Schools that teach Arduino programming want a robot with more to control than a rolling buggy. We need a table-top humanoid that balances on two wheels, sold as a kit. Pupils of twelve and over build it, program it and drive it from a phone or laptop. Each arm swings, lifts, bends at the elbow and grips. The head nods and turns, and the face shows a digit.

It runs indoors on desks and practice mats, among other robots and many hands. It will be knocked over, so a school must be able to replace any broken piece with screwdrivers and pliers. One switch must cut all drives. Switched off, it must rest without a stand.

It takes the school's own Arduino Uno R3 (68.6 x 53.3 mm, standard hole pattern), whose USB socket stays within reach when the robot is closed. It charges from a 9 to 15 V adapter with a 5.5 x 2.1 mm plug.

| Target or limit | Value |
|---|---|
| Volume | 200 kits a year |
| Parts cost | at most €150 a kit |
| Tooling, once | at most €1,000 |
| Height, head in any position | at most 400 mm |
| Width over the wheels (mat lanes) | at most 190 mm |
| Mass | 850 g |
| Load in each hand, arm level and stretched | 15 g, a counter 6 mm thick |
| Reach from the shoulder's swing axis | at least 150 mm |
| Head turn / nod, each way | at least 70° / 25° |
| Rolling speed | at least 0.4 m/s |
| Battery | 7.4 V nominal, as in the school's other kits |
| Running time at 8 W average | 2 h |
| Hand leaning on one shoulder | 20 N |

**Design reasoning**

## What the brief loads

Ten joints and two wheels must share 850 g and 8 W, so small hobby servos are the natural drive. I take the 9 g size: 0.16 N m at stall, used at half that. Three cases size the robot: an arm held level with 15 g, the wheels catching a lean, and 20 N on a shoulder.

## Choices that fix the layout

| Question | Chosen | Rejected, and why |
|---|---|---|
| Structure | Flat laser-cut plates with tabs, slots and screws | Moulding: one tool would pass the €1,000. Printing: sides and panels hold about 200 cm³, or 13 h a kit at 15 cm³/h, 2,700 h a year |
| Torso and wheels | Torso hangs between the wheels, its sides 9.5 mm off the table | Torso above the 65 mm wheels: 56 mm taller, over 400 mm with the head tilted back |
| Lift and elbow | Limb on a screw pivot, pulled by crank and coupler | Limb on the servo's horn: a 5 N sideways knock at the jaws puts 5 N x 145 mm = 0.7 N m of bending on a plastic shaft |
| Swing | Servo 18 mm inboard, 1:1 toothed sectors | Servo under the shoulder: its shaft would carry the arm and any hand leaning on it |
| Wheel drive | Plain 1:48 gearmotors | Encoder gearmotors: dearer. Firmware works speed out from duty and cell voltage |

## A torso that balances

Two side plates stand 54 mm apart inside. Floor and cell rack tab into them, the shelf runs through them, and four leaning panels close it front and back. The gearmotors stand upright outside the sides, which gives 164 mm over the tyres.

Two screws hold each gearmotor 5 mm from its housing's upper end. With 20 N on that shoulder its wheel carries 25 N, 36 mm out, and alone the two would share about 180 N. So an M2 screw with a spacer holds the housing's lower lug as well, 39 mm from that end, and takes the load at 25 N x 36 mm / 39 mm = 23 N, under half of the 50 N to which it is tightened. The floor lies just low enough to clear its nut.

The torso's middle stands 17 mm behind the axle, to offset the head and arms that reach forward. The two cells lie 25 mm ahead of the axle, against the boards on the back panel. I estimate the centre of mass within 6 mm of the axle and about 100 mm above it.

Switched off, the robot leans back 9° onto the torso's lower rear edge. Should it fall forward instead, a printed foot meets the table at 9° there too, 75 mm ahead of the axle. The foot sits under the lower two screws of the lower front panel. A blow of 40 N x 53 mm gives 22 MPa in its 65 x 3 mm root, under half of PLA's 50 MPa or so.

## What each axis needs and gets

Available values are at half stall.

| Axis | Needs | Has |
|---|---|---|
| Wheels, rising from 9° | 9.7 N x tan 9° = 1.5 N | 2 x 0.039 N m / 32.5 mm = 2.4 N |
| Lift, arm level | 55 g at 70 mm + 15 g at 141 mm = 0.059 N m | 0.08 N m |
| Elbow | 30 g at 37 mm + 15 g at 81 mm = 0.023 N m | 0.049 N m at its poorest leverage, 0.61 |
| Swing | Friction, and inertia of about 0.001 kg m² | 0.08 N m: half speed in 0.06 s |
| Grip | 0.15 N / (2 x friction 0.3) = 0.25 N a jaw | 0.08 x 0.39 / 2 / 28 mm = 0.56 N |
| Nod, 30° down | 80 g at 43 mm = 0.034 N m | 0.08 N m |
| Turn | Friction and inertia | 0.08 N m |

The masses are estimates. The upper arm runs between the cheeks of shoulder and forearm, on M3 screws with PTFE washers, so the lift and elbow servos carry only their couplers' pull, 0.16 N m / 35 mm = 4.6 N at stall where crank and coupler stand square, and more elsewhere.

## Shoulders that take a hand

The shoulder turns on brass sleeves in the shelf and in a bar 43.5 mm above it, middle to middle. A nylon washer passes its weight to the shelf. The shelf is weakest beside the servo's window, where 9.3 mm of width remains: 20 N x 35 mm on a 5 mm plate gives 18 MPa. Even doubled at the window's corners, that is little over half of acrylic's 65 MPa or so. At 3 mm it would be 50 MPa, too much for acrylic with a cut corner there. The 5 mm also holds the M2 threads of the swing servos' screws.

A hand that presses on the end of the 9 x 3 mm top bar, and not on the pivot's screw head, bends it: 20 N x 43 mm gives 64 MPa, close to acrylic's strength. The bar is therefore 6082-T6 aluminium, which yields at about 250 MPa and adds 6 g.

The sectors are module 2 on a nine-tooth pitch, coarse enough to laser. At stall a tooth carries 0.16 N m / 9 mm = 18 N.

## Hands and head

Two hooked jaws mesh by toothed roots, so one servo works both. Their flats toe in and come parallel on the 6 mm counter.

The turning servo hangs in a platform between two uprights of the side plates and carries the head on its horn. A second servo tilts the platform through a short link.

## Materials and processes at 200 a year

| Pieces | Material | Process | What it asks of the shape |
|---|---|---|---|
| Sides, panels, limbs, links, jaws | Acrylic, 3 mm (shelf 5, face mask 2) | Laser cutting | Flat pieces; 0.25 mm play at tabs, as extruded sheet varies by 5% |
| Shoulder cap and gear | Acetal, 3 mm | Laser cutting | Takes a hot insert that would crack acrylic |
| Top bar | Aluminium 6082-T6, 3 mm, black anodised | Laser cutting | A straight strip, its edges deburred, as leads pass behind it |
| Head body, frame, lid, ears, front foot | PLA | Filament printing | A flat face on the bed, thin walls |
| Driver board | FR4, 1.6 mm | Board maker | Plugs onto the Uno |

Panels, floor, rack and shelf are held by M3 screws into nuts in T-slots, so those joints need no threads or glue. Plain steel nuts and tapped holes get screws with a nylon patch, since liquid lockers craze acrylic.

## Power and leads

Two 18650 cells in series give the 7.4 V. With every drive stalled they supply (10 x 0.6 A x 5 V / 0.9 + 2 x 1.2 A x 6 V) / 7.4 V = 6.5 A, and logic adds 0.3 A, just under a 7 A fuse. Near-empty cells, at 6.6 V, would give about 7.5 A, so a long stall of every drive may blow it, and it must sit in a holder where a school can change it. Two 5 V, 3 A converters feed five servos each. Duty holds the wheel motors to 6 V.

Arm and motor leads enter the sides through four rubber grommets; neck and head leads, and two from the right arm, go down behind the deck. The upper back panel holds the switch, the charging socket and a 35 x 18 mm window for the USB plug.

## Building and repairing

The shop melts in the inserts, glues the ears and wires the switch and charger. Pupils bolt the gearmotors to the sides, then screw floor, rack and shelf to the right side, add the deck and put on the left side. Swing servos, top bar and the bench-built arms follow, then neck and head. The back is plugged in and shut before the cells go in; front panels, foot and wheels come last. Later, any panel comes off by four screws, the lower back after the upper.

## Check against the brief

| Target | Verdict |
|---|---|
| Height 400 mm | Met: 341 mm, 348 with the head tilted back and turned |
| Width 190 mm | Met: 164 mm |
| Mass 850 g | Missed: about 990 g by adding up the parts. Of the sides' and panels' 240 g, 140 g would have to go, so I ask the buyer: may it weigh 1.05 kg? |
| 15 g a hand | Met by calculation if the counter's centre lies between the jaws' flats: lift 0.059 of 0.08 N m, grip 0.56 N against 0.25. A wide counter overhangs them and may tip: to be tested |
| Reach 150 mm | Met: 174 mm |
| Head 70° / 25° | Met: 80° / 30° |
| 0.4 m/s | To be tested: 0.68 m/s unloaded at 200 rpm, and balancing needs some of the rest |
| 7.4 V | Met: two cells in series |
| 2 h at 8 W | To be tested: needs 2.2 Ah, so the cells must hold 2.6 Ah or more |
| 20 N on a shoulder | To be tested: by calculation the shelf, the top bar and the gearmotors' screws hold, and the wheel's acetal shaft sees 25 N x 16 mm / 10 mm³ = 40 MPa of about 65 |
| Uno, USB, adapter | Met: own panel holes; a 16 x 11.5 mm USB plug, aslant by 27°, takes 31 of the window's 35 mm; the charger accepts 9 to 15 V through a 5.5 x 2.1 mm socket |
| Phone or laptop; digit; builders of twelve | Bluetooth and Wi-Fi module and one-inch digit are in the model; the radio link and a build by pupils are to be tested |
| One switch; rests when off | Switch met if its rocker is rated for the 7.5 A above: all drives draw through it, and a diode keeps USB power off them. Resting to be tested |
| Hand tools | Met if the screwdrivers include a 2 mm hex driver, for four button-head screws, and if spares come with the shop's joints made |
| €150 and €1,000 | Not costed: parts and tooling must be priced before release. Served by laser cutting without moulds, one panel used three times, plain gearmotors and hobby servos |

Weak spots, all still open:
- Cut off while upright, the robot falls, back onto the torso's edge or forward onto the foot. The foot touches down 37 mm beyond the 38 mm that the centre of mass can reach ahead of the axle (100 mm x sin 9° + 11 mm for the arms + 5 mm for 30 g of counters 154 mm ahead + 6 mm). With the arms forward and loaded, the centre of mass can drop 7 mm on the way, and a rise of 5 mm would tip it over the foot. Unless the blow takes up the difference, it tips. So the foot must reach at least 82 mm ahead of the axle, where the rise is 7.4 mm, and then be tested; the model still has the shorter one.
- Arms left forward move the centre of mass about 11 mm, more than the 100 mm x sin 9° - 6 mm = 10 mm that may be all that keeps it leaning back. The firmware must park with the arms to the sides.
- Only firmware limits keep a hanging hand off the tyre and the lift crank off the top bar, and a pupil's own program can pass them. A stop at each shoulder, like the elbow's screw, has to be worked out.

I won't release the model that follows before the longer foot is drawn and has passed its test, and the other open points above are settled; the mass waits for the buyer's answer.

design.py (build123d, millimetres) builds the pieces and their assembly, and ends with product, the parts list, where each made piece names the folder of its shop programs. Its other words: bodies: what moves as one, the first standing still; joins: how the copies of a body hold; joints: a tree, each at 0 in the pose drawn; loops: pins that close a linkage; couples: gears, screws, belts and cables; rolls: how it runs on the floor; cables: drawn only; order: each copy with the way it comes from, and how far; show: about six seconds of the product at work; along: threaded on before the wire is fixed; yearly: how many are made in a year; spec: the ratings, loads, sizes and flows of such a product; drives: what moves each axis; tools: tool points with their payload; balances: it walks, flies, swims or balances. Part 1 of 3:

FILE: design.py
"""A two-wheeled balancing humanoid for teaching, a kit of laser-cut acrylic plates and ten micro servos."""

import math
from collections import defaultdict

from build123d import *


# The robot faces -y, and its left is +x. Flat pieces lie in XY with their middle plane at z = 0.

# ---- Sheet and joints
SHEET = 3
SHEET_SCATTER = 0.05                        # of the thickness: extruded sheet, gauged before cutting, leaves the limbs 0.05 to 0.35 of end play
PLAY = 0.25                                 # tab in its slot, nut in its pocket, link under its lock nut
TAB, LEAD_IN = 7, 0.5
CORNER = 1
M3_HOLE, M2_HOLE = 3.2, 2.2
M3_FLATS, M3_NUT = 5.5, 2.4
NUT_DEPTH, T_SLOT_DEPTH = 3.5, 9.5          # from the plate's edge
RELIEF = 0.6                                # radius at the root of each ledge that a nut bears on
WASHER, END_PLAY = 0.4, 0.1                 # at each face that turns
RUNNING_GAP = WASHER + END_PLAY
SPACER, SPACER_D = 4, 5
LOCK_NUT, STEEL_WASHER = 4, 0.5
PRINT_PLAY = 0.4                            # across a fit in a printed piece

# ---- Wheels and TT gearmotors
WHEEL_D, TYRE_WIDTH, RIM_D, TRACK = 65, 26, 52, 138
AXLE_Z = WHEEL_D / 2
SPOKES, TREAD_BLOCKS, TREAD_DEPTH = 5, 30, 1
GEARBOX_NOSE, GEARBOX_BACK, GEARBOX_WIDTH, GEARBOX_THICK = 11.3, 25.6, 22.4, 18.8
NECK_END, CAN_END, CAP_END = 35, 45, 50     # along the unit, from its shaft
CAN_D, CAN_FLATS = 20, 15.2
SHAFT_D, SHAFT_FLATS, SHAFT_LENGTH, HUB_BORE = 5.4, 3.6, 37, 5.32
GEARBOX_HOLES = [(20.6, 8.75), (20.6, -8.75)]
LUG_AT, LUG_THICK, LUG_SPACER = -GEARBOX_NOSE - 2.5, 2.6, 11  # the housing's lower lug, and what stands it off the side
PIP_AT, PIP_D, MOTOR_PAD_WIDTH = 11, 4, 26
STRAP_WIDTH, STRAP_END, STRAP_HOOK = 13, 28, (31, 2, 5)

# ---- Torso: a hexagon in side view, set back from the axle so that arms and cells balance it
TORSO_Y, BELLY_Z, BELLY_DEPTH, LEAN = 17, 111, 128, 13.5
PANEL_WIDTH, PANEL_LENGTH, PANEL_GAP = 65, 104, 2.4
INSIDE = 54                                 # between the side plates
SIDE_X = (INSIDE + SHEET) / 2
OUTSIDE_X = INSIDE / 2 + SHEET
GEARBOX_X = OUTSIDE_X + SHEET + GEARBOX_THICK / 2
SIDE_BOTTOM, SIDE_TOP = 9.5, 213
PANEL_SCREWS, TAB_REACH = (25, 79), 10.5    # from the belly; a tab stands each side of a screw
PAD_SIZE, PAD_AT, PAD_THICK = (31, 46), 79, 0.8
DECK_FRONT, DECK_BACK = 36, 13
FOOT_TOP, FOOT_AT, FOOT_REACH, FOOT_THICK = 56, 87.5, 55, 3  # along the lower front panel and out from it: touches the table at 9 degrees
FOOT_SEAT = (6.2, 1)                        # for the heads of its screws
FLOOR_Z, FLOOR_LENGTH, FLOOR_TABS = 14.5, 70, 44  # clears the nuts of the gearmotors' lugs
RACK_Y, RACK_Z, RACK_HEIGHT, RACK_TABS, RACK_PITCH = -13, 107, 96, 36, 9
SHELF_Z, SHELF_WIDTH, SHELF_END, SHELF_TIP = 161, 22, 66, 5.5
SHELF_THICK = 5                             # bears a hand on the shoulder, and holds the threads of the servo screws
SHELF_BACK, SHELF_SCREW = 16, -17           # from the torso's middle
SHELF_BOTTOM, SHELF_TOP = SHELF_Z - SHELF_THICK / 2, SHELF_Z + SHELF_THICK / 2
BAR_Z, BAR_WIDTH = 204.5, 9
BAR_SCREWS, BAR_SPACER = 16, SIDE_TOP - BAR_Z - SHEET / 2  # the bar hangs on the deck by two screws so far apart
T_SLOT_MARGIN = 6.5                         # from its screws to the shelf's front edge
GROMMET_HOLE, GROMMET_BORE, GROMMET_D, GROMMET_LIP = 13, 10, 16, 1.5  # passes a servo plug beside three leads
GROMMETS = [(42, 134), (28, 62)]
FRAME_SCREWS = {"Floor": (TORSO_Y, FLOOR_Z), "Cell rack": (RACK_Y, RACK_Z), "Shelf": (TORSO_Y + SHELF_SCREW, SHELF_Z)}

# ---- SG90 micro servo: origin on its shaft, in the face of the tabs that bears on the plate
SERVO_LENGTH, SERVO_WIDTH, SERVO_OFFSET = 22.6, 12.2, 5.4
SERVO_BOTTOM, SERVO_TOP, TOWER_TOP, TOWER_R = -18, 4.7, 8.7, 5.9
SERVO_TAB, SERVO_SPAN, SERVO_HOLES = 2.5, 32.2, 27.8
SERVO_WINDOW, WINDOW_CORNER = (23, 12.7), 0.7
SERVO_LEAD_Z, LEAD_NOTCH = -13.5, (4.4, 1.3)
SPLINE_D, SPLINE_TEETH, SPLINE_TOP, SHAFT_FOOT = 4.8, 20, 11.9, 3
HORN_FOOT, HORN_TOP, HORN_THICK, HORN_HUB, HORN_LENGTH, HORN_SCREW = 9.2, 14, 2, 3.5, 13, 11
SERVO_SCREWS = [-SERVO_OFFSET + k * SERVO_HOLES / 2 for k in (1, -1)]

# ---- Arms: x runs out along the limb, y up
SHOULDER_X, SHOULDER_Z = 73, 189
LIFT_AT, UPPER_ARM, FOREARM = 29.5, 60, 53
LIMB_HALF, LIMB_END, LIMB_SERVO = 11.5, 5.5, 29
TIE_HOLE, TIE_PITCH = 2.8, (28, 16.6)       # for cable ties, round each servo
TIE_SLOT_AT = (7, -7.5)
TIE_BAND, TIE_ROOM, TIE_HEAD = (2.5, 1), (3, 3.9), (4.4, 4, 3)  # a cable tie, drawn round a plate's rim and two leads
CHEEK_GAP = SHEET + 2 * RUNNING_GAP
CHEEK = (CHEEK_GAP + SHEET) / 2             # from the middle plane to each cheek's
CHEEK_FACE = CHEEK + SHEET / 2
SLEEVE_D, SLEEVE_BORE, SLEEVE_HOLE = 4, 3.1, 4.2  # the swing pivots' brass journals, and the holes that they run in
UPPER_SLEEVE, LOWER_SLEEVE = 9, 20          # their lengths
THRUST_WASHER = (4.3, 9, 0.8)               # nylon, M4: the arm's 1 N stands on it
CHEEK_TOP, CHEEK_TAIL, CHEEK_NOSE = 11.8, -22, 36
CHEEK_FOOT = SHELF_TOP + THRUST_WASHER[2] - SHOULDER_Z
CAP_Y, CAP_LENGTH = 8, 10
GEAR_SEAT, GEAR_TAB = 7, (11, 16)
STOP_AT, STOP_LOBE = (57, -13.5), 3.8       # the screw in the upper arm's lower outer corner
STOP_SEAT, STOP_SEAT_DEPTH = 4.4, 0.3       # engraved, so that its wafer head passes under the front cheek
STOP_ANGLE, STOP_WAY = -76, 5               # its nut runs in a way so wide in the rear cheek, which ends at this angle of the elbow
LEVER = (7.5, 35)                           # its pin, from the limb's pivot
LINK_WIDTH, LINK_END, CRANK_HUB = 7.6, 4.2, 5
LONG_CRANK, LONG_COUPLER, SHORT_CRANK, SHORT_COUPLER, SHORT_WIDTH = 35, 33, 22, 18, 6
GRIP_CRANK, GRIP_COUPLER, GRIP_END = 20, 16, 3.7
MODULE, TEETH, PRESSURE_ANGLE, BACKLASH = 2, 9, 25, 0.2  # teeth that a laser can cut
GEAR_CENTRES = MODULE * TEETH
TIP_R, ROOT_R = GEAR_CENTRES / 2 + 0.9 * MODULE, GEAR_CENTRES / 2 - 1.2 * MODULE
JAW_LENGTH, JAW_LOBE = 32, 5
JAW_PIN, JAW_TOE = (9, -6), 0.8             # the coupler's pin stands at the root of the finger, whose flat toes in
FOREARM_NOSE, NOSE_R, NOSE_HOLE = 62, 16.5, 58.5
SWING_MIDDLE = 35                           # the swing servo is centred here
SHELF_THREADS = [(side * (SHOULDER_X - GEAR_CENTRES + x), 0) for side in (1, -1) for x in SERVO_SCREWS]
SWING_PINS = [(side * SHOULDER_X, 0) for side in (1, -1)]
SWING_GEAR_Z = SHELF_BOTTOM + HORN_TOP + SHEET / 2
CLAMP_Z = SHELF_BOTTOM - SERVO_TAB - SHEET / 2

# ---- Neck and head: heights from the tilt axis
TILT_Z, TILT_SERVO_Z = 256, 235.5
UPRIGHT_WIDTH, UPRIGHT_WAIST, UPRIGHT_TOP = 20, 16, 6
DISC_D, DISC_TAB, DISC_TAB_Y = 53, 4, 7.5
DISC_Z = (SERVO_TAB + SHEET) / 2
BUSH_D, BUSH_FLANGE = 4.8, (7, 0.8)         # the flange lets the trunnion pass the tilt servo's screw heads
BUSH_LENGTH = SHEET + 2 * END_PLAY
TRUNNION_X = INSIDE / 2 - END_PLAY - BUSH_FLANGE[1] - SHEET / 2
DISC_EDGE = TRUNNION_X - SHEET / 2
DISC_POCKET = (2 * M3_FLATS - SERVO_TAB) * math.tan(math.radians(30))  # an M3 nut's width where it enters each disc
DISC_SLOT = math.sqrt(M3_HOLE**2 - SERVO_TAB**2)                        # and that of the screw's hole
TRUNNION_SIZE, TILT_PIN = (23, 12.4), (22, -8)
COLLAR_SIZE = (33, 19)
HEAD_PLATE_Z = SERVO_TAB / 2 + HORN_TOP + SHEET / 2
HEAD_BOTTOM, HEAD_WALL, HEAD_FORWARD = 7.5, 1.6, 18
HEAD_WIDTH, HEAD_HALF, FACE_Y, LID_Y, FACE_WALL = 58, 12, -20, 26, 4  # the body reaches from -HEAD_HALF to HEAD_HALF
HEAD_SECTIONS = {FACE_Y: (56, 79, 34, 68),  # at each y: width, top, width of the crown, foot of the chamfer
                 -HEAD_HALF: (HEAD_WIDTH, 81, 35, 70),
                 HEAD_HALF: (HEAD_WIDTH, 84, 37, 75),
                 LID_Y: (56, 85, 34, 75)}
FACE = (44.5, 60, 31, 15.5)                 # width and height of its top edge, then of its bottom edge
BEZEL, FACE_LAP, FACE_THICK = 3, 1.5, 2
BROW_WIDTH, BROW_FOOT, BROW_FLARE = 20, 69.5, 24  # the width is that at its foot
BROW_TOP = HEAD_SECTIONS[FACE_Y][1]
BROW_BAND = 2                               # of the frame's top, behind the brow
TONGUE = 10                                 # the head plate's width at the horn
DIGIT_Z, DIGIT_PITCH, DIGIT_SLANT, SEGMENT = 37.5, 12, 5, 2
DISPLAY_SIZE, DISPLAY_HOLES = (24, 34, 10.4), [(22.6, 32), (-22.6, 32)]  # one-inch display
HEAD_SCREWS, HEAD_BOSS = [(19, 68), (-19, 68), (23, 11.25), (-23, 11.25)], 3.7
INSERT_HOLE, INSERT_LENGTH, SPIGOT = 4, 4, 12
EAR_FLATS, EAR_THICK, EAR_Z, EAR_KEY = 33.5, 8, 37, 6

# ---- Electrics
BOARD = 1.6
UNO_SIZE, UNO_AT = (68.6, 53.3), -8         # its USB end, from the panel's belly edge
UNO_HOLES = [(14, -24.1), (15.2, 24.1), (66, -19), (66, 8.9)]  # Arduino Uno R3, from its USB end and middle line
UNO_ROWS = [(10, 30.23, 24.13), (8, 54.61, 24.13), (8, 36.83, -24.13), (6, 57.15, -24.13)]  # Arduino Uno R3 headers: pins, and the middle of each row
UNO_SOCKET, HEADER_BODY, HEADER_PIN = 8.5, 2.5, (0.64, 6)
UNO_LIFT, SHIELD_LIFT, USB_Y = 8, UNO_SOCKET + HEADER_BODY, 11.4
SHIELD_LENGTH, SHIELD_CORNER, SHIELD_HOLES = 84, 2, UNO_HOLES[2:]
PIN_PITCH, PH_PITCH, VH_PITCH = 2.54, 2, 3.96
PLUG_GRIP = 0.06                            # by which a plug springs on its pins or in its shroud
SERVO_HEADERS = [(15.5, (k - 4.5) * 4) for k in range(10)]
DATA_SOCKETS = [(58.5, 16), (4.5, -4.5), (52.5, 16)]  # radio, face, tilt sensor
MOTOR_SOCKETS = [(69.5, -10), (69.5, 0)]
POWER_SOCKET, PANEL_SOCKET = (77.5, 17), (77.5, -8)  # the cells; switch and charger
CELL_D, CELL_LENGTH, CELL_PITCH = 18.4, 65, 19.2
HOLDER_SIZE, HOLDER_Z, HOLDER_HOLES, HOLDER_FLOOR = (41, 76, 12), BELLY_Z, 54, 1.5
MODULE_SIZE, MODULE_HOLES, RADIO_Z, SENSOR_Y = (24, 18), 18, 66, 8
SWITCH_CUT, SWITCH_AT = (13, 19.3), 86
USB_WINDOW, USB_WINDOW_AT = (35, 18), 35.3   # a USB-B plug, 16 x 11.5, goes through it aslant
JACK_HOLE, JACK_AT = 8.2, (35, 13)          # M8 socket for a 5.5 x 2.1 plug
CHARGER_AT, VENT_ROWS = 65, [(58.5, 5), (71.5, 3)]
WIRE, POWER_WIRE = 1.2, 2

# The program sets the limits, short of where links meet or a crank runs out of servo travel. With an arm swung over 20 forward,
# or its elbow below -15, it stops the lift at -45, which keeps the hand off the tyre; with an arm less than 5 forward it stops the lift
# at 25, which keeps the lift crank off the top bar. Each horn goes on with its servo centred and its joint in mid travel, but the elbow
# at 15, where its crank is in mid travel. The program stores what is left of a spline tooth as that axis's zero
POSE = {"left": dict(swing=28, lift=-1, elbow=71, grip=1), "right": dict(swing=27, lift=3, elbow=56, grip=30)}
HEAD_TILT, HEAD_PAN = 12, 12
TRAVEL = dict(swing=(-25, 95), lift=(-70, 55), elbow=(-75, 78), grip=(0, 66), tilt=(-30, 30), pan=(-80, 80))
SERVO_STALL, SERVO_SPEED = 0.16, 500        # N m and degrees a second
WHEEL_STALL, WHEEL_SPEED = 0.078, 1200


def polar(radius, angle):
    return Vector(radius, 0).rotate(Axis.Z, angle)


def bearing(vector):
    return math.degrees(math.atan2(vector.Y, vector.X))


def panel_frame(back, up):
    """A panel's place: x runs from the belly along it, y across, and z = 0 is its middle plane. back and up are 1 or -1."""
    along = Vector(0, -back * math.sin(math.radians(LEAN)), up * math.cos(math.radians(LEAN)))
    inward = Vector(0, -back * math.cos(math.radians(LEAN)), -up * math.sin(math.radians(LEAN)))
    edge = Vector(0, TORSO_Y + back * BELLY_DEPTH / 2, BELLY_Z + up * PANEL_GAP / 2)
    return Plane(edge + inward * SHEET / 2, x_dir=along, z_dir=inward)


# ---- Outlines that several pieces share

def servo_cutout(hole=M2_HOLE):
    """Window and tab holes of an SG90, about the middle of its case."""
    with BuildSketch() as cutout:
        RectangleRounded(*SERVO_WINDOW, WINDOW_CORNER)
        if hole:
            with GridLocations(SERVO_HOLES, 0, 2, 1):
                Circle(hole / 2)
    return cutout.sketch


def collar_cutout():
    """Window and tab holes for a plate that goes on over the servo's bottom: the lead passes in a notch, which opens into the screw hole"""
    with BuildSketch() as cutout:
        add(servo_cutout())
        with Locations((SERVO_WINDOW[0] / 2, 0)):
            Rectangle(2 * LEAD_NOTCH[1], LEAD_NOTCH[0])
            Rectangle(SERVO_HOLES - SERVO_WINDOW[0], M2_HOLE)
    return cutout.sketch


def limb_cutout(ties=4):
    """A servo's seat with cable-tie holes round it; of three, the lower inner one is left out."""
    with BuildSketch() as cutout:
        add(servo_cutout())
        with Locations(*GridLocations(*TIE_PITCH, 2, 2).local_locations[-ties:]):
            Circle(TIE_HOLE / 2)
    return cutout.sketch


def tabs(length, width):
    """A strip whose two ends are tabs, with a lead-in at each corner."""
    with BuildSketch() as strip:
        Rectangle(length, width)
        chamfer(strip.vertices(), LEAD_IN)
    return strip.sketch


def t_slot(screw=M3_HOLE, nut=M3_FLATS):
    """The way of an M3 screw from an edge at x = 0, and its nut's pocket; the ledges run out in a radius."""
    with BuildSketch() as slot:
        Rectangle(2 * T_SLOT_DEPTH, screw)
        with Locations((NUT_DEPTH + (M3_NUT + PLAY) / 2, 0)):
            Rectangle(M3_NUT + PLAY, nut + PLAY)
        with Locations((NUT_DEPTH + RELIEF, 0)), GridLocations(0, nut + PLAY, 1, 2):
            Circle(RELIEF)
    return slot.sketch


def t_slot_pair(width, y=0, **sizes):
    """A T-slot in each of two edges that lie width apart."""
    with BuildSketch() as pair:
        with Locations((0, y)), PolarLocations(-width / 2, 2):
            add(t_slot(**sizes))
        Rectangle(width, 2 * PANEL_LENGTH, mode=Mode.INTERSECT)
    return pair.sketch


def horn_holes():
    with BuildSketch() as holes:
        with Locations((0, 0), (HORN_SCREW, 0)):
            Circle(M2_HOLE / 2)
    return holes.sketch


def gear_sector(angles):
    """A hub with a tooth at each angle; each flank is one arc through three points of the involute."""
    base = GEAR_CENTRES / 2 * math.cos(math.radians(PRESSURE_ANGLE))

    def involute(radius):
        roll = math.acos(min(base / radius, 1))
        return math.degrees(math.tan(roll) - roll)

    def half_angle(radius):
        return 90 / TEETH - math.degrees(BACKLASH / 2 / GEAR_CENTRES) + involute(GEAR_CENTRES / 2) - involute(radius)

    radii = (base, (base + TIP_R) / 2 - 0.3, TIP_R)
    with BuildSketch() as tooth:
        with BuildLine():
            upper, lower = ([polar(r, k * half_angle(r)) for r in radii] for k in (1, -1))
            Polyline(upper[0], (0, 0), lower[0])
            ThreePointArc(*lower)
            Line(lower[-1], upper[-1])
            ThreePointArc(*upper[::-1])
        make_face()
    with BuildSketch() as sector:
        Circle(ROOT_R)
        for angle in angles:
            add(tooth.sketch, rotation=angle)
    return sector.sketch


def limb_lever():
    """The lever that stands square to a limb, with its eye."""
    with BuildSketch() as lever:
        with Locations((LEVER[0], LEVER[1] / 2)):
            Rectangle(LINK_WIDTH, LEVER[1])
        with Locations(LEVER):
            Circle(LINK_END)
            Circle(M3_HOLE / 2, mode=Mode.SUBTRACT)
    return lever.sketch


def rounded(points, radius=CORNER):
    """A polygon with every corner rounded."""
    turn = sum(a[0] * b[1] - a[1] * b[0] for a, b in zip(points, [*points[1:], points[0]]))
    with BuildSketch() as outline:
        Polygon(*(points if turn > 0 else points[::-1]), align=None)
        fillet(outline.vertices(), radius)
    return outline.sketch


def mirrored(points):
    """The points of an upper half, then those of the lower half on the way back."""
    return [*points, *[(x, -y) for x, y in points[::-1]]]


# ---- Torso

def make_side_plate():
    """Closed side of the torso with its neck upright; x is the robot's y, and y its height."""
    edges = [panel_frame(back, up) for back in (1, -1) for up in (1, -1)]
    seat = edges[0].from_local_coords((0, 0, SHEET / 2))

    def half_depth(z):
        return seat.Y - TORSO_Y - (BELLY_Z + abs(z - BELLY_Z) - seat.Z) * math.tan(math.radians(LEAN))

    heights = (SIDE_BOTTOM, BELLY_Z, SIDE_TOP)
    shoulder = TILT_Z - 1
    with BuildPart() as plate:
        with BuildSketch():
            add(rounded([(TORSO_Y + half_depth(z), z) for z in heights] + [(TORSO_Y - half_depth(z), z) for z in heights[::-1]]))
            # Upright, waisted where the deck holds it, with shoulders that slope clear of the tilted head
            with Locations((TORSO_Y, 0)):
                with Locations((0, SIDE_TOP)):
                    Rectangle(UPRIGHT_WAIST, 4 * SHEET)
                foot, half = SIDE_TOP + SHEET + PLAY, UPRIGHT_WIDTH / 2
                add(rounded([(half, foot), (half, shoulder + 2), (3, TILT_Z + UPRIGHT_TOP), (-3, TILT_Z + UPRIGHT_TOP), (-half, shoulder + 2), (-half, foot)]))
            with Locations((TORSO_Y, TILT_SERVO_Z)):
                add(servo_cutout(), rotation=90, mode=Mode.SUBTRACT)
            with Locations((TORSO_Y, TILT_Z)):
                Circle(BUSH_D / 2 + END_PLAY, mode=Mode.SUBTRACT)
            # Tabs and T-slots for the four panels
            for edge in edges:
                for screw in PANEL_SCREWS:
                    at = edge.from_local_coords((screw, 0, SHEET / 2))
                    with Locations(Location((at.Y, at.Z), bearing(Vector(edge.z_dir.Y, edge.z_dir.Z)))):
                        with GridLocations(0, 2 * TAB_REACH, 1, 2):
                            add(tabs(2 * SHEET, TAB))
                        add(t_slot(), mode=Mode.SUBTRACT)
            # Slots for shelf, top bar, floor and cell rack, and a screw into each but the bar
            with Locations((TORSO_Y, SHELF_Z)):
                Rectangle(SHELF_WIDTH + PLAY, SHELF_THICK * (1 + SHEET_SCATTER) + END_PLAY, mode=Mode.SUBTRACT)
            with Locations((TORSO_Y, BAR_Z)):
                Rectangle(BAR_WIDTH + PLAY, SHEET + PLAY, mode=Mode.SUBTRACT)
            with Locations(*FRAME_SCREWS.values()):
                Circle(M3_HOLE / 2, mode=Mode.SUBTRACT)
            with Locations((TORSO_Y, FLOOR_Z)), GridLocations(FLOOR_TABS, 0, 2, 1):
                Rectangle(TAB + PLAY, SHEET + PLAY, mode=Mode.SUBTRACT)
            with Locations((RACK_Y, RACK_Z)), GridLocations(0, RACK_TABS, 1, 2):
                Rectangle(SHEET + PLAY, TAB + PLAY, mode=Mode.SUBTRACT)
            # TT gearmotor: two screws 17.5 apart, one through its lug, and room for the inner end of its shaft
            with Locations(*[(y, AXLE_Z + x) for x, y in GEARBOX_HOLES]):
                Circle(M3_HOLE / 2, mode=Mode.SUBTRACT)
            with Locations((0, AXLE_Z + LUG_AT)):
                Circle(M2_HOLE / 2, mode=Mode.SUBTRACT)
            with Locations((0, AXLE_Z)):
                Circle(SHAFT_D / 2 + 1, mode=Mode.SUBTRACT)
            with Locations(*GROMMETS):
                Circle(GROMMET_HOLE / 2, mode=Mode.SUBTRACT)
        extrude(amount=SHEET / 2, both=True)
    return plate.part


def make_motor_pad():
    """Seats a TT gearmotor on its whole face, and locates its pip"""
    with BuildPart() as pad:
        with BuildSketch():
            with Locations((-GEARBOX_NOSE, 0)):
                RectangleRounded(GEARBOX_NOSE + GEARBOX_BACK + CORNER, MOTOR_PAD_WIDTH, 2, align=(Align.MIN, Align.CENTER))
            Circle(SHAFT_D / 2 + 1, mode=Mode.SUBTRACT)
            with Locations((PIP_AT, 0)):
                Circle((PIP_D + 2 * PLAY) / 2, mode=Mode.SUBTRACT)
            with Locations(*GEARBOX_HOLES):
                Circle(M3_HOLE / 2, mode=Mode.SUBTRACT)
        extrude(amount=SHEET / 2, both=True)
    return pad.part


def panel_blank():
    with BuildSketch() as blank:
        RectangleRounded(PANEL_LENGTH, PANEL_WIDTH, CORNER, align=(Align.MIN, Align.CENTER))
        with Locations(*[(x, k * SIDE_X) for x in PANEL_SCREWS for k in (1, -1)]):
            Circle(M3_HOLE / 2, mode=Mode.SUBTRACT)
            with GridLocations(2 * TAB_REACH, 0, 2, 1):
                Rectangle(TAB + PLAY, SHEET + PLAY, mode=Mode.SUBTRACT)
    return blank.sketch


def make_panel():
    """Chest, lower front and lower back; all have the Arduino Uno's holes, and the last carries it."""
    with BuildPart() as panel:
        with BuildSketch():
            add(panel_blank())
            with Locations(*[(UNO_AT + x, y) for x, y in UNO_HOLES]):
                Circle(M3_HOLE / 2, mode=Mode.SUBTRACT)
        extrude(amount=SHEET / 2, both=True)
    return panel.part


def make_switch_panel():
    """Upper back, with the main switch, the charger and its socket, a window for the USB plug and rows of vents"""
    with BuildPart() as panel:
        with BuildSketch():
            add(panel_blank())
            with Locations((SWITCH_AT, 0)):
                Rectangle(*SWITCH_CUT, mode=Mode.SUBTRACT)
            with Locations((USB_WINDOW_AT, -USB_Y)):
                RectangleRounded(*USB_WINDOW, 2, mode=Mode.SUBTRACT)
            with Locations(JACK_AT):
                Circle(JACK_HOLE / 2, mode=Mode.SUBTRACT)
            with Locations((CHARGER_AT, 0)), GridLocations(0, MODULE_HOLES, 1, 2):
                Circle(M3_HOLE / 2, mode=Mode.SUBTRACT)
            for x, d in VENT_ROWS:
                with Locations((x, 0)), GridLocations(0, 8, 1, 6):
                    Circle(d / 2, mode=Mode.SUBTRACT)
        extrude(amount=SHEET / 2, both=True)
    return panel.part


def make_floor():
    """Carries the tilt sensor near the axle, screwed to both sides"""
    with BuildPart() as floor:
        with BuildSketch():
            RectangleRounded(INSIDE, FLOOR_LENGTH, CORNER)
            with GridLocations(0, FLOOR_TABS, 1, 2):
                add(tabs(2 * OUTSIDE_X, TAB))
            add(t_slot_pair(INSIDE), mode=Mode.SUBTRACT)
            with Locations((0, SENSOR_Y - TORSO_Y)), GridLocations(MODULE_HOLES, 0, 2, 1):
                Circle(M3_HOLE / 2, mode=Mode.SUBTRACT)
            # Air inlets under the boards
            with Locations((0, 18)), GridLocations(12, 0, 3, 1):
                SlotOverall(22, 6, rotation=90, mode=Mode.SUBTRACT)
        extrude(amount=SHEET / 2, both=True)
    return floor.part


def make_cell_rack():
    """Holds the cells in the belly, ahead of the axle, where they balance the boards on the back panel"""
    with BuildPart() as rack:
        with BuildSketch():
            RectangleRounded(INSIDE, RACK_HEIGHT, CORNER)
            with GridLocations(0, RACK_TABS, 1, 2):
                add(tabs(2 * OUTSIDE_X, TAB))
            add(t_slot_pair(INSIDE), mode=Mode.SUBTRACT)
            with Locations((0, HOLDER_Z - RACK_Z)), GridLocations(0, RACK_PITCH, 1, 9):
                Circle(M3_HOLE / 2, mode=Mode.SUBTRACT)
            with Locations((0, 25), (0, -18)), GridLocations(27, 0, 2, 1):
                RectangleRounded(16, 22, 4, mode=Mode.SUBTRACT)
            with Locations((0, RADIO_Z - RACK_Z)), GridLocations(MODULE_HOLES, 0, 2, 1):
                Circle(M3_HOLE / 2, mode=Mode.SUBTRACT)
        extrude(amount=SHEET / 2, both=True)
    return rack.part


def shelf_outline():
    tip, half = SHOULDER_X + SHELF_TIP, SHELF_WIDTH / 2
    return rounded(mirrored([(-tip, SHELF_TIP - 1), (-SHELF_END, half), (SHELF_END, half), (tip, SHELF_TIP - 1)]), 3)


def make_shelf():
    """Runs through both sides, and carries the swing servos and the shoulders' lower bearings."""
    front = SHELF_SCREW - T_SLOT_MARGIN
    with BuildPart() as shelf:
        with BuildSketch():
            add(shelf_outline())
            # Between the sides it is wider, and has a window and a T-slot for each
            with Locations((0, (front + SHELF_BACK) / 2)):
                RectangleRounded(INSIDE, SHELF_BACK - front, CORNER)
            with Locations((0, SHELF_SCREW)):
                RectangleRounded(INSIDE - 2 * T_SLOT_DEPTH - 10, SHELF_BACK - front - 2 * T_SLOT_MARGIN - 8, 3, align=(Align.CENTER, Align.MIN), mode=Mode.SUBTRACT)
            add(t_slot_pair(INSIDE, SHELF_SCREW), mode=Mode.SUBTRACT)
            with GridLocations(2 * (SHOULDER_X - GEAR_CENTRES - SERVO_OFFSET), 0, 2, 1):
                add(servo_cutout(hole=None), mode=Mode.SUBTRACT)
            # M2 threads, where no spanner would reach a nut
            with Locations(*SHELF_THREADS):
                Circle(1, mode=Mode.SUBTRACT)
            with Locations(*SWING_PINS):
                Circle(SLEEVE_HOLE / 2, mode=Mode.SUBTRACT)
            # For the ties round the leads that come down behind it
            with Locations((0, SHELF_BACK - 6)), GridLocations(10, 0, 4, 1):
                Circle(2.5, mode=Mode.SUBTRACT)
        extrude(amount=SHELF_THICK / 2, both=True)
    return shelf.part


def make_shelf_clamp():
    """Lower plate of a shoulder's bracket: it clamps the swing servo's tabs to the shelf, and the pivot's screw goes up through its tip."""
    with BuildPart() as clamp:
        with BuildSketch():
            add(shelf_outline())
            with Locations((OUTSIDE_X + PLAY, 0)):
                Rectangle(SHOULDER_X, SHELF_WIDTH, align=(Align.MIN, Align.CENTER), mode=Mode.INTERSECT)
            with Locations((SHOULDER_X - GEAR_CENTRES - SERVO_OFFSET, 0)):
                add(collar_cutout(), mode=Mode.SUBTRACT)
            with Locations(SWING_PINS[0]):
                Circle(SLEEVE_D / 2 + PLAY, mode=Mode.SUBTRACT)
        extrude(amount=SHEET / 2, both=True)
    return clamp.part


def make_top_bar():
    """A straight aluminium strip through both sides, with the shoulders' upper bearings in its ends."""
    with BuildPart() as bar:
        with BuildSketch():
            SlotCenterToCenter(2 * SHOULDER_X, BAR_WIDTH)
            with Locations(*SWING_PINS):
                Circle(SLEEVE_HOLE / 2, mode=Mode.SUBTRACT)
            with GridLocations(BAR_SCREWS, 0, 2, 1):
                Circle(M3_HOLE / 2, mode=Mode.SUBTRACT)
        extrude(amount=SHEET / 2, both=True)
    return bar.part


def make_front_foot():
    """Catches a robot that falls forward; x runs along the lower front panel, and z points away from it."""
    inner = FOOT_AT - FOOT_THICK
    with BuildPart() as foot:
        with BuildSketch(Plane.XZ):
            add(rounded([(FOOT_TOP, 0), (FOOT_AT, 0), (FOOT_AT, FOOT_REACH), (inner, FOOT_REACH), (inner, FOOT_THICK), (FOOT_TOP, FOOT_THICK)], 1.4))
        extrude(amount=PANEL_WIDTH / 2, both=True)
        with Locations(*[(PANEL_SCREWS[1], k * SIDE_X, FOOT_THICK) for k in (1, -1)]):
            CounterBoreHole(M3_HOLE / 2 + 0.1, FOOT_SEAT[0] / 2, FOOT_SEAT[1])
    return foot.part


def make_deck():
    """Closes the top in front of the neck; the leads go down behind it."""
    with BuildPart() as deck:
        with BuildSketch():
            with Locations((0, (DECK_BACK - DECK_FRONT) / 2)):
                RectangleRounded(PANEL_WIDTH, DECK_FRONT + DECK_BACK, CORNER)
            with GridLocations(INSIDE + 4 * SHEET, 0, 2, 1):
                Rectangle(4 * SHEET, UPRIGHT_WAIST + PLAY, mode=Mode.SUBTRACT)
            with GridLocations(BAR_SCREWS, 0, 2, 1):
                Circle(M3_HOLE / 2, mode=Mode.SUBTRACT)
        extrude(amount=SHEET / 2, both=True)
    return deck.part


# ---- Arms

def make_shoulder_cheek():
    """One of the two plates between which the upper arm lifts; the origin is on the swing axis."""
    gear_y = SWING_GEAR_Z - SHOULDER_Z
    with BuildPart() as cheek:
        with BuildSketch():
            add(rounded([(CHEEK_TAIL, CHEEK_TOP), (CHEEK_TAIL, -11), (-6.5, -11), (-3.5, gear_y), (-6, gear_y - 4), (-6, CHEEK_FOOT),
                         (13, CHEEK_FOOT), (31, -11.5), (CHEEK_NOSE, -4), (CHEEK_NOSE, 4), (26, CHEEK_TOP)]))
            add(limb_cutout(), mode=Mode.SUBTRACT)
            with Locations((LIFT_AT, 0)):
                Circle(M3_HOLE / 2, mode=Mode.SUBTRACT)
            # Seats of the cap and the gear
            with Locations((0, CAP_Y)):
                Rectangle(CAP_LENGTH + PLAY, SHEET + PLAY, mode=Mode.SUBTRACT)
            with Locations((0, CAP_Y - SHEET / 2)):
                Rectangle(CAP_LENGTH + PLAY, SHEET, mode=Mode.SUBTRACT)
            with Locations((0, gear_y)):
                Rectangle(2 * GEAR_SEAT + PLAY, SHEET + PLAY, mode=Mode.SUBTRACT)
            with Locations((sum(GEAR_TAB) / 2, gear_y)):
                Rectangle(GEAR_TAB[1] - GEAR_TAB[0] + PLAY, SHEET + PLAY, mode=Mode.SUBTRACT)
        extrude(amount=SHEET / 2, both=True)
    return cheek.part


def make_shoulder_cap():
    """Tabbed into both cheeks; a brass insert in it holds the shoulder's upper journal"""
    with BuildPart() as cap:
        with BuildSketch():
            add(tabs(CAP_LENGTH, 2 * CHEEK_FACE))
            Rectangle(CAP_LENGTH + 2 * SHEET, CHEEK_GAP)
            Circle(INSERT_HOLE / 2, mode=Mode.SUBTRACT)
        extrude(amount=SHEET / 2, both=True)
    return cap.part


def make_shoulder_gear():
    """The shoulder's toothed sector, tabbed into both cheeks; a brass insert in it holds the lower journal"""
    with BuildPart() as gear:
        with BuildSketch():
            add(gear_sector([180 - SWING_MIDDLE + k * 360 / TEETH for k in range(-2, 3)]))
            Rectangle(GEAR_SEAT, 2 * CHEEK_FACE, align=(Align.MIN, Align.CENTER))
            Rectangle(GEAR_TAB[1] + SHEET, CHEEK_GAP, align=(Align.MIN, Align.CENTER))
            with Locations((sum(GEAR_TAB) / 2, 0)):
                add(tabs(GEAR_TAB[1] - GEAR_TAB[0], 2 * CHEEK_FACE))
            Circle(INSERT_HOLE / 2, mode=Mode.SUBTRACT)
        extrude(amount=SHEET / 2, both=True)
    return gear.part


def make_swing_pinion():
    """Toothed sector on the swing servo's horn, which lies under its tail."""
    with BuildPart() as pinion:
        with BuildSketch():
            add(gear_sector([180 + (k + 0.5) * 360 / TEETH for k in range(-3, 3)]))
            with Locations((HORN_SCREW / 2, 0)):
                SlotCenterToCenter(HORN_SCREW, 2 * LINK_END)
            add(horn_holes(), mode=Mode.SUBTRACT)
        extrude(amount=SHEET / 2, both=True)
    return pinion.part


def limb_holes(ties=4):
    with BuildSketch() as holes:
        Circle(M3_HOLE / 2)
        with Locations((LIMB_SERVO, 0)):
            add(limb_cutout(ties))
        with Locations(TIE_SLOT_AT):
            Rectangle(TAB, SHEET)
    return holes.sketch


def upper_arm(side):
    """Its outer end runs down to a lobe for the elbow's stop screw, whose head is let into the front face."""
    tip, (x, y) = UPPER_ARM + LIMB_END, STOP_AT
    with BuildPart() as arm:
        with BuildSketch():
            add(rounded([(-LIMB_END, 4.5), (0, LIMB_HALF), (UPPER_ARM - 3, LIMB_HALF), (tip, 4), (tip, -4), (x + 2.5, y - STOP_LOBE),
                         (x - 2.5, y - STOP_LOBE), (x - 7, -LIMB_HALF), (0, -LIMB_HALF), (-LIMB_END, -4.5)], STOP_LOBE))
            add(limb_lever())
            add(limb_holes(), mode=Mode.SUBTRACT)
            with Locations((UPPER_ARM, 0)):
                Circle(M3_HOLE / 2, mode=Mode.SUBTRACT)
            with Locations((UPPER_ARM - 8, -TIE_PITCH[1] / 2)):
                Circle(TIE_HOLE / 2, mode=Mode.SUBTRACT)
        extrude(amount=SHEET / 2, both=True)
        with Locations(Plane((x, y, side * SHEET / 2), z_dir=(0, 0, side))):
            CounterBoreHole(M2_HOLE / 2, STOP_SEAT / 2, STOP_SEAT_DEPTH)
    return arm.part


def make_left_upper_arm():
    return upper_arm(1)


def make_right_upper_arm():
    return upper_arm(-1)


def stop_way():
    """Where the nut of the elbow's stop screw travels in the rear cheek; it takes in the tie slot and the hole beside it"""
    nut = Vector(STOP_AT) - Vector(UPPER_ARM, 0)
    last = bearing(nut) - STOP_ANGLE
    end, left = polar(nut.length, last), TIE_SLOT_AT[0] - TAB / 2
    with BuildSketch() as way:
        with BuildLine() as path:
            CenterArc((0, 0), nut.length, last, -90)
        SlotArc(path.edge(), STOP_WAY)
        with Locations((left, TIE_SLOT_AT[1] + SHEET / 2)):
            Rectangle(end.X - left, LIMB_HALF, align=(Align.MIN, Align.MAX))
        with Locations(end):
            Rectangle(STOP_WAY, LIMB_HALF, align=(Align.CENTER, Align.MAX))
    return way.sketch


def forearm_cheek(rear):
    wrist = GEAR_CENTRES / 2 + JAW_LOBE
    with BuildPart() as cheek:
        with BuildSketch():
            add(rounded(mirrored([(-LIMB_END, 4.5), (0, LIMB_HALF), (FOREARM - 8, LIMB_HALF), (FOREARM - 2, wrist), (FOREARM_NOSE + 1, wrist)]), 4))
            with Locations((FOREARM_NOSE, 0)):
                SlotOverall(2 * FOREARM_NOSE, 2 * NOSE_R, align=(Align.MAX, Align.CENTER), mode=Mode.INTERSECT)
            with Locations((NOSE_HOLE, 0)):
                Circle(TIE_HOLE / 2, mode=Mode.SUBTRACT)
            add(limb_holes(3 if rear else 4), mode=Mode.SUBTRACT)
            if rear:
                add(limb_lever())
                add(stop_way(), mode=Mode.SUBTRACT)
            with Locations((FOREARM, 0)), GridLocations(0, GEAR_CENTRES, 1, 2):
                Circle(M3_HOLE / 2, mode=Mode.SUBTRACT)
        extrude(amount=SHEET / 2, both=True)
    return cheek.part


def make_forearm_front():
    return forearm_cheek(rear=False)


def make_forearm_back():
    return forearm_cheek(rear=True)


def finger(outward):
    """A hooked finger; when it is shut, its tip lies on the gripper's middle line, and the two flats are parallel on a 6 mm piece."""
    grip = -GEAR_CENTRES / 2 + END_PLAY
    points = [(0, -2.2), (18.5, -2.2), (23.5, grip + JAW_TOE), (JAW_LENGTH + 1, grip), (20, 5), (0, 5)]
    return rounded([(x, outward * y) for x, y in points], 0.5)


def make_idle_jaw():
    with BuildPart() as jaw:
        with BuildSketch():
            add(gear_sector([-90 + (0.25 - k) * 360 / TEETH for k in range(6)]))
            add(finger(1))
            Circle(M3_HOLE / 2, mode=Mode.SUBTRACT)
        extrude(amount=SHEET / 2, both=True)
    return jaw.part


def make_driven_jaw():
    with BuildPart() as jaw:
        with BuildSketch():
            add(gear_sector([90 + (0.25 + k) * 360 / TEETH for k in range(-1, 3)]))
            add(finger(-1))
            pin = Vector(JAW_PIN)
            Rectangle(pin.length, 2 * GRIP_END, rotation=bearing(pin), align=(Align.MIN, Align.CENTER))
            with Locations(JAW_PIN):
                Circle(GRIP_END)
            with Locations((0, 0), JAW_PIN):
                Circle(M3_HOLE / 2, mode=Mode.SUBTRACT)
        extrude(amount=SHEET / 2, both=True)
    return jaw.part


def crank(length, width=LINK_WIDTH, eye=LINK_END):
    with BuildPart() as link:
        with BuildSketch():
            Circle(CRANK_HUB)
            Rectangle(length, width, align=(Align.MIN, Align.CENTER))
            with Locations((length, 0)):
                Circle(eye)
                Circle(M3_HOLE / 2, mode=Mode.SUBTRACT)
            add(horn_holes(), mode=Mode.SUBTRACT)
        extrude(amount=SHEET / 2, both=True)
    return link.part


def coupler(length, width, eye=LINK_END):
    with BuildPart() as link:
        with BuildSketch():
            Rectangle(length, width, align=(Align.MIN, Align.CENTER))
            with Locations((0, 0), (length, 0)):
                Circle(eye)
                Circle(M3_HOLE / 2, mode=Mode.SUBTRACT)
        extrude(amount=SHEET / 2, both=True)
    return link.part


def make_long_crank():
    return crank(LONG_CRANK)


def make_short_crank():
    return crank(SHORT_CRANK)


def make_long_coupler():
    return coupler(LONG_COUPLER, LINK_WIDTH)


def make_short_coupler():
    return coupler(SHORT_COUPLER, SHORT_WIDTH)


def make_grip_crank():
    return crank(GRIP_CRANK, 2 * GRIP_END, GRIP_END)


def make_grip_coupler():
    return coupler(GRIP_COUPLER, SHORT_WIDTH, GRIP_END)


# ---- Neck

def make_servo_collar():
    """Stands the tilt servo off its upright, so that the trunnion passes the case."""
    with BuildPart() as collar:
        with BuildSketch():
            RectangleRounded(*COLLAR_SIZE, 2)
            add(servo_cutout(), mode=Mode.SUBTRACT)
        extrude(amount=SHEET / 2, both=True)
    return collar.part


def make_neck_disc():
    """Two of these clamp the pan servo's tabs, and shut in the tilt pivots' nuts, whose corners lie in the gap between them."""
    with BuildPart() as disc:
        with BuildSketch():
            Circle(DISC_D / 2)
            Rectangle(2 * DISC_EDGE, DISC_D, mode=Mode.INTERSECT)
            with GridLocations(0, 2 * DISC_TAB_Y, 1, 2):
                add(tabs(2 * (DISC_EDGE + SHEET) - PLAY, DISC_TAB))
            add(t_slot_pair(2 * DISC_EDGE, screw=DISC_SLOT, nut=DISC_POCKET), mode=Mode.SUBTRACT)
            add(collar_cutout(), rotation=-90, mode=Mode.SUBTRACT)
        extrude(amount=SHEET / 2, both=True)
    return disc.part


def trunnion(lever):
    half, high = TRUNNION_SIZE[0] / 2, TRUNNION_SIZE[1] / 2
    with BuildPart() as plate:
        with BuildSketch():
            RectangleRounded(*TRUNNION_SIZE, CORNER)
            if lever:
                pin = Vector(TILT_PIN)
                Polygon((half - 2, -high), (half, -high), pin + polar(LINK_END, 225), pin + polar(LINK_END, 40), (half, high - 2), (half - 2, high - 2), align=None)
                with Locations(TILT_PIN):
                    Circle(LINK_END)
                    Circle(M3_HOLE / 2, mode=Mode.SUBTRACT)
            # The pivot's screw draws its bush onto this plate, and this plate onto the discs
            Circle(M3_HOLE / 2, mode=Mode.SUBTRACT)
            with GridLocations(2 * DISC_TAB_Y, 2 * DISC_Z, 2, 2):
                Rectangle(DISC_TAB + PLAY, SHEET + PLAY, mode=Mode.SUBTRACT)
        extrude(amount=SHEET / 2, both=True)
    return plate.part


def make_trunnion():
    return trunnion(lever=False)


def make_lever_trunnion():
    return trunnion(lever=True)


def make_head_plate():
    """Its tongue lies on the pan servo's horn; the head's grooves slide over its edges"""
    with BuildPart() as plate:
        with BuildSketch() as outline:
            with Locations((HEAD_FORWARD, 0)):
                RectangleRounded(2 * HEAD_HALF - PRINT_PLAY, HEAD_WIDTH - 2 * HEAD_WALL - PRINT_PLAY, CORNER)
            with Locations((HORN_SCREW / 2, 0)):
                SlotCenterToCenter(HORN_SCREW, TONGUE)
            fillet(outline.vertices().sort_by_distance((HEAD_FORWARD - HEAD_HALF, 0, 0))[:2], 4)
            with Locations((HEAD_FORWARD, 0)), GridLocations(0, 30, 1, 2):
                SlotOverall(15, 11, mode=Mode.SUBTRACT)
            add(horn_holes(), mode=Mode.SUBTRACT)
        extrude(amount=SHEET / 2, both=True)
    return plate.part



def across(y):
    """The plane across the head at y: sketches in it are drawn in x and z, and extrude toward the face."""
    return Plane.XZ.offset(-y)


def head_section(sizes, wall=0):
    """The head's outline; with a wall, that of the room inside, which is open below."""
    width, top, crown, foot = sizes
    bottom = HEAD_BOTTOM - (5 if wall else 0)
    right = [(width / 2 - wall, bottom), (width / 2 - wall, foot - 0.4 * wall), (crown / 2 - 0.4 * wall, top - wall)]
    with BuildSketch() as section:
        Polygon(*right, *[(-x, z) for x, z in right[::-1]], align=None)
        fillet(section.vertices().filter_by(lambda corner: corner.Y > HEAD_BOTTOM), 4 - wall)
    return section.sketch


def trapezoid(sizes, grow=0, radius=2):
    top_width, top, bottom_width, bottom = sizes
    return rounded([(-bottom_width / 2 - grow, bottom - grow), (bottom_width / 2 + grow, bottom - grow), (top_width / 2 + grow, top + grow), (-top_width / 2 - grow, top + grow)], radius + grow)


def head_loft(front, back, wall=0, short=0):
    """The head between two of its sections; with a wall, the room inside, which stops so far short of the second."""
    with BuildPart() as solid:
        for y, at in ((front, front), (back, back - math.copysign(short, back))):
            with BuildSketch(across(at)):
                add(head_section(HEAD_SECTIONS[y], wall))
        loft(ruled=True)
    return solid.part


def brow_section(top, grow=0):
    flare = math.radians(BROW_FLARE)
    foot, half = BROW_FOOT - grow, BROW_WIDTH / 2 + grow * (1 / math.cos(flare) - math.tan(flare))
    wide = half + (top - foot) * math.tan(flare)
    with BuildSketch() as section:
        Polygon((-half, foot), (half, foot), (wide, top), (-wide, top), align=None)
        fillet(section.vertices().group_by(Axis.Y)[0], 2 + grow)
    return section.sketch


def head_end(y, thick, spigot=0):
    """The tapered shell that closes the head from the body's end to y, with its screw bosses and the head plate's stops."""
    way = math.copysign(1, y)
    with BuildPart() as shell:
        add(head_loft(way * HEAD_HALF, y))
        add(head_loft(way * HEAD_HALF, y, HEAD_WALL + 0.2, thick), mode=Mode.SUBTRACT)
        depth = abs(y) - HEAD_HALF - thick / 2
        with BuildSketch(across(way * HEAD_HALF)):
            with Locations((0, HEAD_PLATE_Z - 1.5)), GridLocations(HEAD_SECTIONS[y][0] - 4.5, 0, 2, 1):
                Rectangle(3.5, 10)
        extrude(amount=-way * depth)
        with BuildSketch(across(way * (HEAD_HALF - spigot))):
            with Locations(*HEAD_SCREWS):
                Circle(HEAD_BOSS)
        extrude(amount=-way * (depth + spigot))
        if spigot:
            chamfer(shell.edges().group_by(Axis.Y)[-1], LEAD_IN)
    return shell.part


def make_face_frame():
    seat = FACE_Y + FACE_WALL
    with BuildPart() as frame:
        add(head_end(FACE_Y, FACE_WALL, SPIGOT))
        # The bezel slopes down to a straight land; behind it a rim locates the face
        for grow, at in ((BEZEL, FACE_Y), (0, FACE_Y + BEZEL), (0, seat)):
            with BuildSketch(across(at)):
                add(trapezoid(FACE, grow))
        loft(ruled=True, mode=Mode.SUBTRACT)
        with BuildSketch(across(seat)):
            add(trapezoid(FACE, FACE_LAP + 1.6))
            add(trapezoid(FACE, FACE_LAP + PRINT_PLAY / 2), mode=Mode.SUBTRACT)
        extrude(amount=-FACE_THICK)
        with BuildSketch(across(seat)):
            with Locations(*DISPLAY_HOLES):
                Circle(2.7)
        extrude(amount=-FACE_THICK - DISPLAY_SIZE[2])
        with BuildSketch(across(seat)):
            with Locations(*DISPLAY_HOLES):
                Circle(0.9)
        extrude(amount=-FACE_THICK - DISPLAY_SIZE[2], mode=Mode.SUBTRACT)
        # Mortise for the body's brow, open at the top as far as a band at the seam
        with BuildSketch(across(FACE_Y)):
            add(brow_section(BROW_TOP + PRINT_PLAY / 2, PRINT_PLAY / 2))
        extrude(amount=FACE_Y + HEAD_HALF, mode=Mode.SUBTRACT)
        with BuildSketch(across(FACE_Y)):
            add(brow_section(HEAD_SECTIONS[-HEAD_HALF][1], PRINT_PLAY / 2))
        extrude(amount=FACE_Y + HEAD_HALF + BROW_BAND, mode=Mode.SUBTRACT)
        # The bosses run on into the body as spigots, with a heat-set insert in each
        with BuildSketch(across(SPIGOT - HEAD_HALF)):
            with Locations(*HEAD_SCREWS):
                Circle(INSERT_HOLE / 2)
        extrude(amount=INSERT_LENGTH + 1.5, mode=Mode.SUBTRACT)
    return frame.part


def make_head_body():
    """The crown rises toward the back."""
    inner, crown = HEAD_WIDTH / 2 - HEAD_WALL, HEAD_SECTIONS[HEAD_HALF][1]
    # The brow grows from the crown on a ramp that prints unsupported
    with BuildPart() as ramp:
        with BuildSketch(Plane.YZ):
            Polygon((-HEAD_HALF, BROW_FOOT), (crown - BROW_FOOT + 1 - HEAD_HALF, crown), (-HEAD_HALF, crown), align=None)
        extrude(amount=inner, both=True)
        with BuildSketch(across(0)):
            add(brow_section(crown))
        extrude(amount=HEAD_HALF, both=True, mode=Mode.INTERSECT)
    with BuildPart() as room:
        add(head_loft(-HEAD_HALF, HEAD_HALF, HEAD_WALL))
        add(ramp.part, mode=Mode.SUBTRACT)
        # Screw ways, tied to the wall; the lower ones and a rib form the head plate's grooves
        with BuildSketch(across(0)):
            for x, z in HEAD_SCREWS:
                with Locations(Location((x, z), 90 - math.copysign(45 if z > EAR_Z else 90, x))):
                    Circle(HEAD_BOSS)
                    Rectangle(12, 2.4, align=(Align.MIN, Align.CENTER))
            with Locations((0, HEAD_PLATE_Z + (SHEET + HEAD_WALL) / 2)), GridLocations(2 * inner - 3, 0, 2, 1):
                Rectangle(5, HEAD_WALL)
        extrude(amount=HEAD_HALF, both=True, mode=Mode.SUBTRACT)
    with BuildPart() as body:
        add(head_loft(-HEAD_HALF, HEAD_HALF))
        add(room.part, mode=Mode.SUBTRACT)
        # The brow is a tenon that locates the face frame, flush with its front and its top edge
        with BuildSketch(across(FACE_Y)):
            add(brow_section(BROW_TOP))
        extrude(amount=FACE_Y + HEAD_HALF)
        with BuildSketch(across(0)):
            with Locations(*HEAD_SCREWS):
                Circle(M3_HOLE / 2 + 0.1)
        extrude(amount=HEAD_HALF, both=True, mode=Mode.SUBTRACT)
        with BuildSketch(across(SPIGOT - HEAD_HALF)):
            with Locations(*HEAD_SCREWS):
                Circle(HEAD_BOSS + PRINT_PLAY / 2)
        extrude(amount=SPIGOT, mode=Mode.SUBTRACT)
        # Keyholes for the ears, set on their points
        with BuildSketch(Plane.YZ):
            with Locations((0, EAR_Z)):
                Rectangle(EAR_KEY + PRINT_PLAY, EAR_KEY + PRINT_PLAY, rotation=45)
        extrude(amount=HEAD_WIDTH, both=True, mode=Mode.SUBTRACT)
    return body.part


def make_head_lid():
    """Back of the head"""
    with BuildPart() as lid:
        add(head_end(LID_Y, HEAD_WALL))
        with BuildSketch(across(LID_Y)):
            with Locations(*HEAD_SCREWS):
                Circle(M3_HOLE / 2 + 0.1)
            # Way out for the display's lead
            with Locations((0, HEAD_PLATE_Z + 9)):
                SlotOverall(14, 7)
            # The pan servo's gear tower passes under an arch
            with Locations((0, HEAD_BOTTOM)):
                SlotOverall(20, 6)
        extrude(amount=LID_Y - HEAD_HALF, mode=Mode.SUBTRACT)
    return lid.part


def make_ear():
    """An eight-sided ribbed cap, open at z = 0, with a square key that is glued into the head."""
    with BuildPart() as ear:
        with BuildSketch():
            RegularPolygon(EAR_FLATS / 2, 8, major_radius=False, rotation=22.5)
        extrude(amount=EAR_THICK)
        chamfer(ear.edges().group_by(Axis.Z)[-1], 1)
        with BuildSketch():
            RegularPolygon(EAR_FLATS / 2 - HEAD_WALL, 8, major_radius=False, rotation=22.5)
            with PolarLocations(0, 2, angular_range=180):
                Rectangle(EAR_FLATS, 1.2, mode=Mode.SUBTRACT)
        extrude(amount=EAR_THICK - HEAD_WALL, mode=Mode.SUBTRACT)
        with BuildSketch(Plane.XY.offset(-HEAD_WALL)):
            Rectangle(EAR_KEY, EAR_KEY, rotation=45)
        extrude(amount=EAR_THICK + 1)
        chamfer(ear.edges().group_by(Axis.Z)[0], 0.4)
    return ear.part

def make_face_mask():
    """White mask with a window for each of the display's seven segments."""
    skew = math.tan(math.radians(DIGIT_SLANT))
    with BuildPart() as face:
        with BuildSketch():
            add(trapezoid(FACE, FACE_LAP))
            with Locations(*[(k * DIGIT_PITCH * skew, DIGIT_Z + k * DIGIT_PITCH) for k in (-1, 0, 1)]):
                SlotOverall(DIGIT_PITCH - 2.4, SEGMENT, mode=Mode.SUBTRACT)
            with Locations(*[((j + k * skew) * DIGIT_PITCH / 2, DIGIT_Z + k * DIGIT_PITCH / 2) for j in (-1, 1) for k in (-1, 1)]):
                SlotOverall(DIGIT_PITCH - 2.4, SEGMENT, rotation=90 - DIGIT_SLANT, mode=Mode.SUBTRACT)
        extrude(amount=FACE_THICK / 2, both=True)
    return face.part


def make_driver_board():
    with BuildPart() as board:
        with BuildSketch():
            RectangleRounded(SHIELD_LENGTH, UNO_SIZE[1], SHIELD_CORNER, align=(Align.MIN, Align.CENTER))
            with Locations(*SHIELD_HOLES):
                Circle(M3_HOLE / 2, mode=Mode.SUBTRACT)
            for spot, pins in ((POWER_SOCKET, 2), (PANEL_SOCKET, 4)):
                with Locations(spot), GridLocations(0, VH_PITCH, 1, pins):
                    Circle(0.85, mode=Mode.SUBTRACT)
        extrude(amount=BOARD)
    return board.part


# ---- Bought units

ON_BASE = (Align.CENTER, Align.CENTER, Align.MIN)
HANGING = (Align.CENTER, Align.CENTER, Align.MAX)


def make_servo_case():
    with BuildPart() as case:
        with BuildSketch(Plane.XY.offset(SERVO_BOTTOM)), Locations((-SERVO_OFFSET, 0)):
            RectangleRounded(SERVO_LENGTH, SERVO_WIDTH, 0.8)
        extrude(amount=SERVO_TOP - SERVO_BOTTOM)
        with BuildSketch():
            with Locations((-SERVO_OFFSET, 0)):
                RectangleRounded(SERVO_SPAN, SERVO_WIDTH, 0.8)
                with GridLocations(SERVO_HOLES, 0, 2, 1):
                    Circle(M2_HOLE / 2, mode=Mode.SUBTRACT)
                with GridLocations(SERVO_SPAN - 1, 0, 2, 1):
                    Rectangle(3, 1.1, mode=Mode.SUBTRACT)
        extrude(amount=-SERVO_TAB)
        # Gear tower
        with BuildSketch(Plane.XY.offset(SERVO_TOP)):
            Circle(TOWER_R - 0.1)
            with Locations((-6, 0)):
                Circle(2.8)
        extrude(amount=TOWER_TOP - SERVO_TOP)
        with Locations((0, 0, SHAFT_FOOT)):
            Cylinder(SPLINE_D / 2 + 0.1, TOWER_TOP, align=ON_BASE, mode=Mode.SUBTRACT)
        # Seams of the three case parts, and the wells of their four screws
        for z in (SERVO_LEAD_Z, -SERVO_TAB - 2):
            with BuildSketch(Plane.XY.offset(z)), Locations((-SERVO_OFFSET, 0)):
                Rectangle(SERVO_LENGTH + 1, SERVO_WIDTH + 1)
                RectangleRounded(SERVO_LENGTH - 0.4, SERVO_WIDTH - 0.4, 0.6, mode=Mode.SUBTRACT)
            extrude(amount=0.3, mode=Mode.SUBTRACT)
        with Locations((-SERVO_OFFSET, 0, SERVO_BOTTOM)), GridLocations(SERVO_LENGTH - 3.6, SERVO_WIDTH - 3.6, 2, 2):
            Cylinder(1.3, 0.8, align=ON_BASE, mode=Mode.SUBTRACT)
            Cylinder(1, 0.8, align=ON_BASE)
    return case.part


def spline_outline():
    with BuildSketch() as spline:
        Polygon(*[polar(SPLINE_D / 2 - 0.25 * (k % 2), k * 180 / SPLINE_TEETH) for k in range(2 * SPLINE_TEETH)], align=None)
    return spline.sketch


def make_servo_shaft():
    with BuildPart() as shaft:
        with Locations((0, 0, SHAFT_FOOT)):
            Cylinder(SPLINE_D / 2 + 0.05, HORN_FOOT - 0.2 - SHAFT_FOOT, align=ON_BASE)
        with BuildSketch(Plane.XY.offset(SPLINE_TOP)):
            add(spline_outline())
        extrude(amount=-4)
        with Locations((0, 0, SPLINE_TOP)):
            Cylinder(1, 6, align=HANGING, mode=Mode.SUBTRACT)
    return shaft.part


def make_horn():
    """The servo's own horn, with its third hole opened for an M2 screw."""
    with BuildPart() as horn:
        with BuildSketch(Plane.XY.offset(HORN_TOP)):
            Polygon((0, -3), (HORN_LENGTH, -2), (HORN_LENGTH, 2), (0, 3), align=None)
            with Locations((HORN_LENGTH, 0)):
                Circle(2)
            with Locations((5.5, 0), (8, 0)):
                Circle(0.5, mode=Mode.SUBTRACT)
            with Locations((HORN_SCREW, 0)):
                Circle(M2_HOLE / 2, mode=Mode.SUBTRACT)
        extrude(amount=-HORN_THICK)
        with Locations((0, 0, HORN_TOP)):
            Cylinder(HORN_HUB, HORN_TOP - HORN_FOOT, align=HANGING)
            Cylinder(M2_HOLE / 2, HORN_TOP, align=HANGING, mode=Mode.SUBTRACT)
        with BuildSketch(Plane.XY.offset(SPLINE_TOP)):
            add(spline_outline())
        extrude(amount=-4, mode=Mode.SUBTRACT)
    return horn.part


def flatted(diameter, flats):
    with BuildSketch() as section:
        Circle(diameter / 2)
        Rectangle(diameter + 1, flats, mode=Mode.INTERSECT)
    return section.sketch
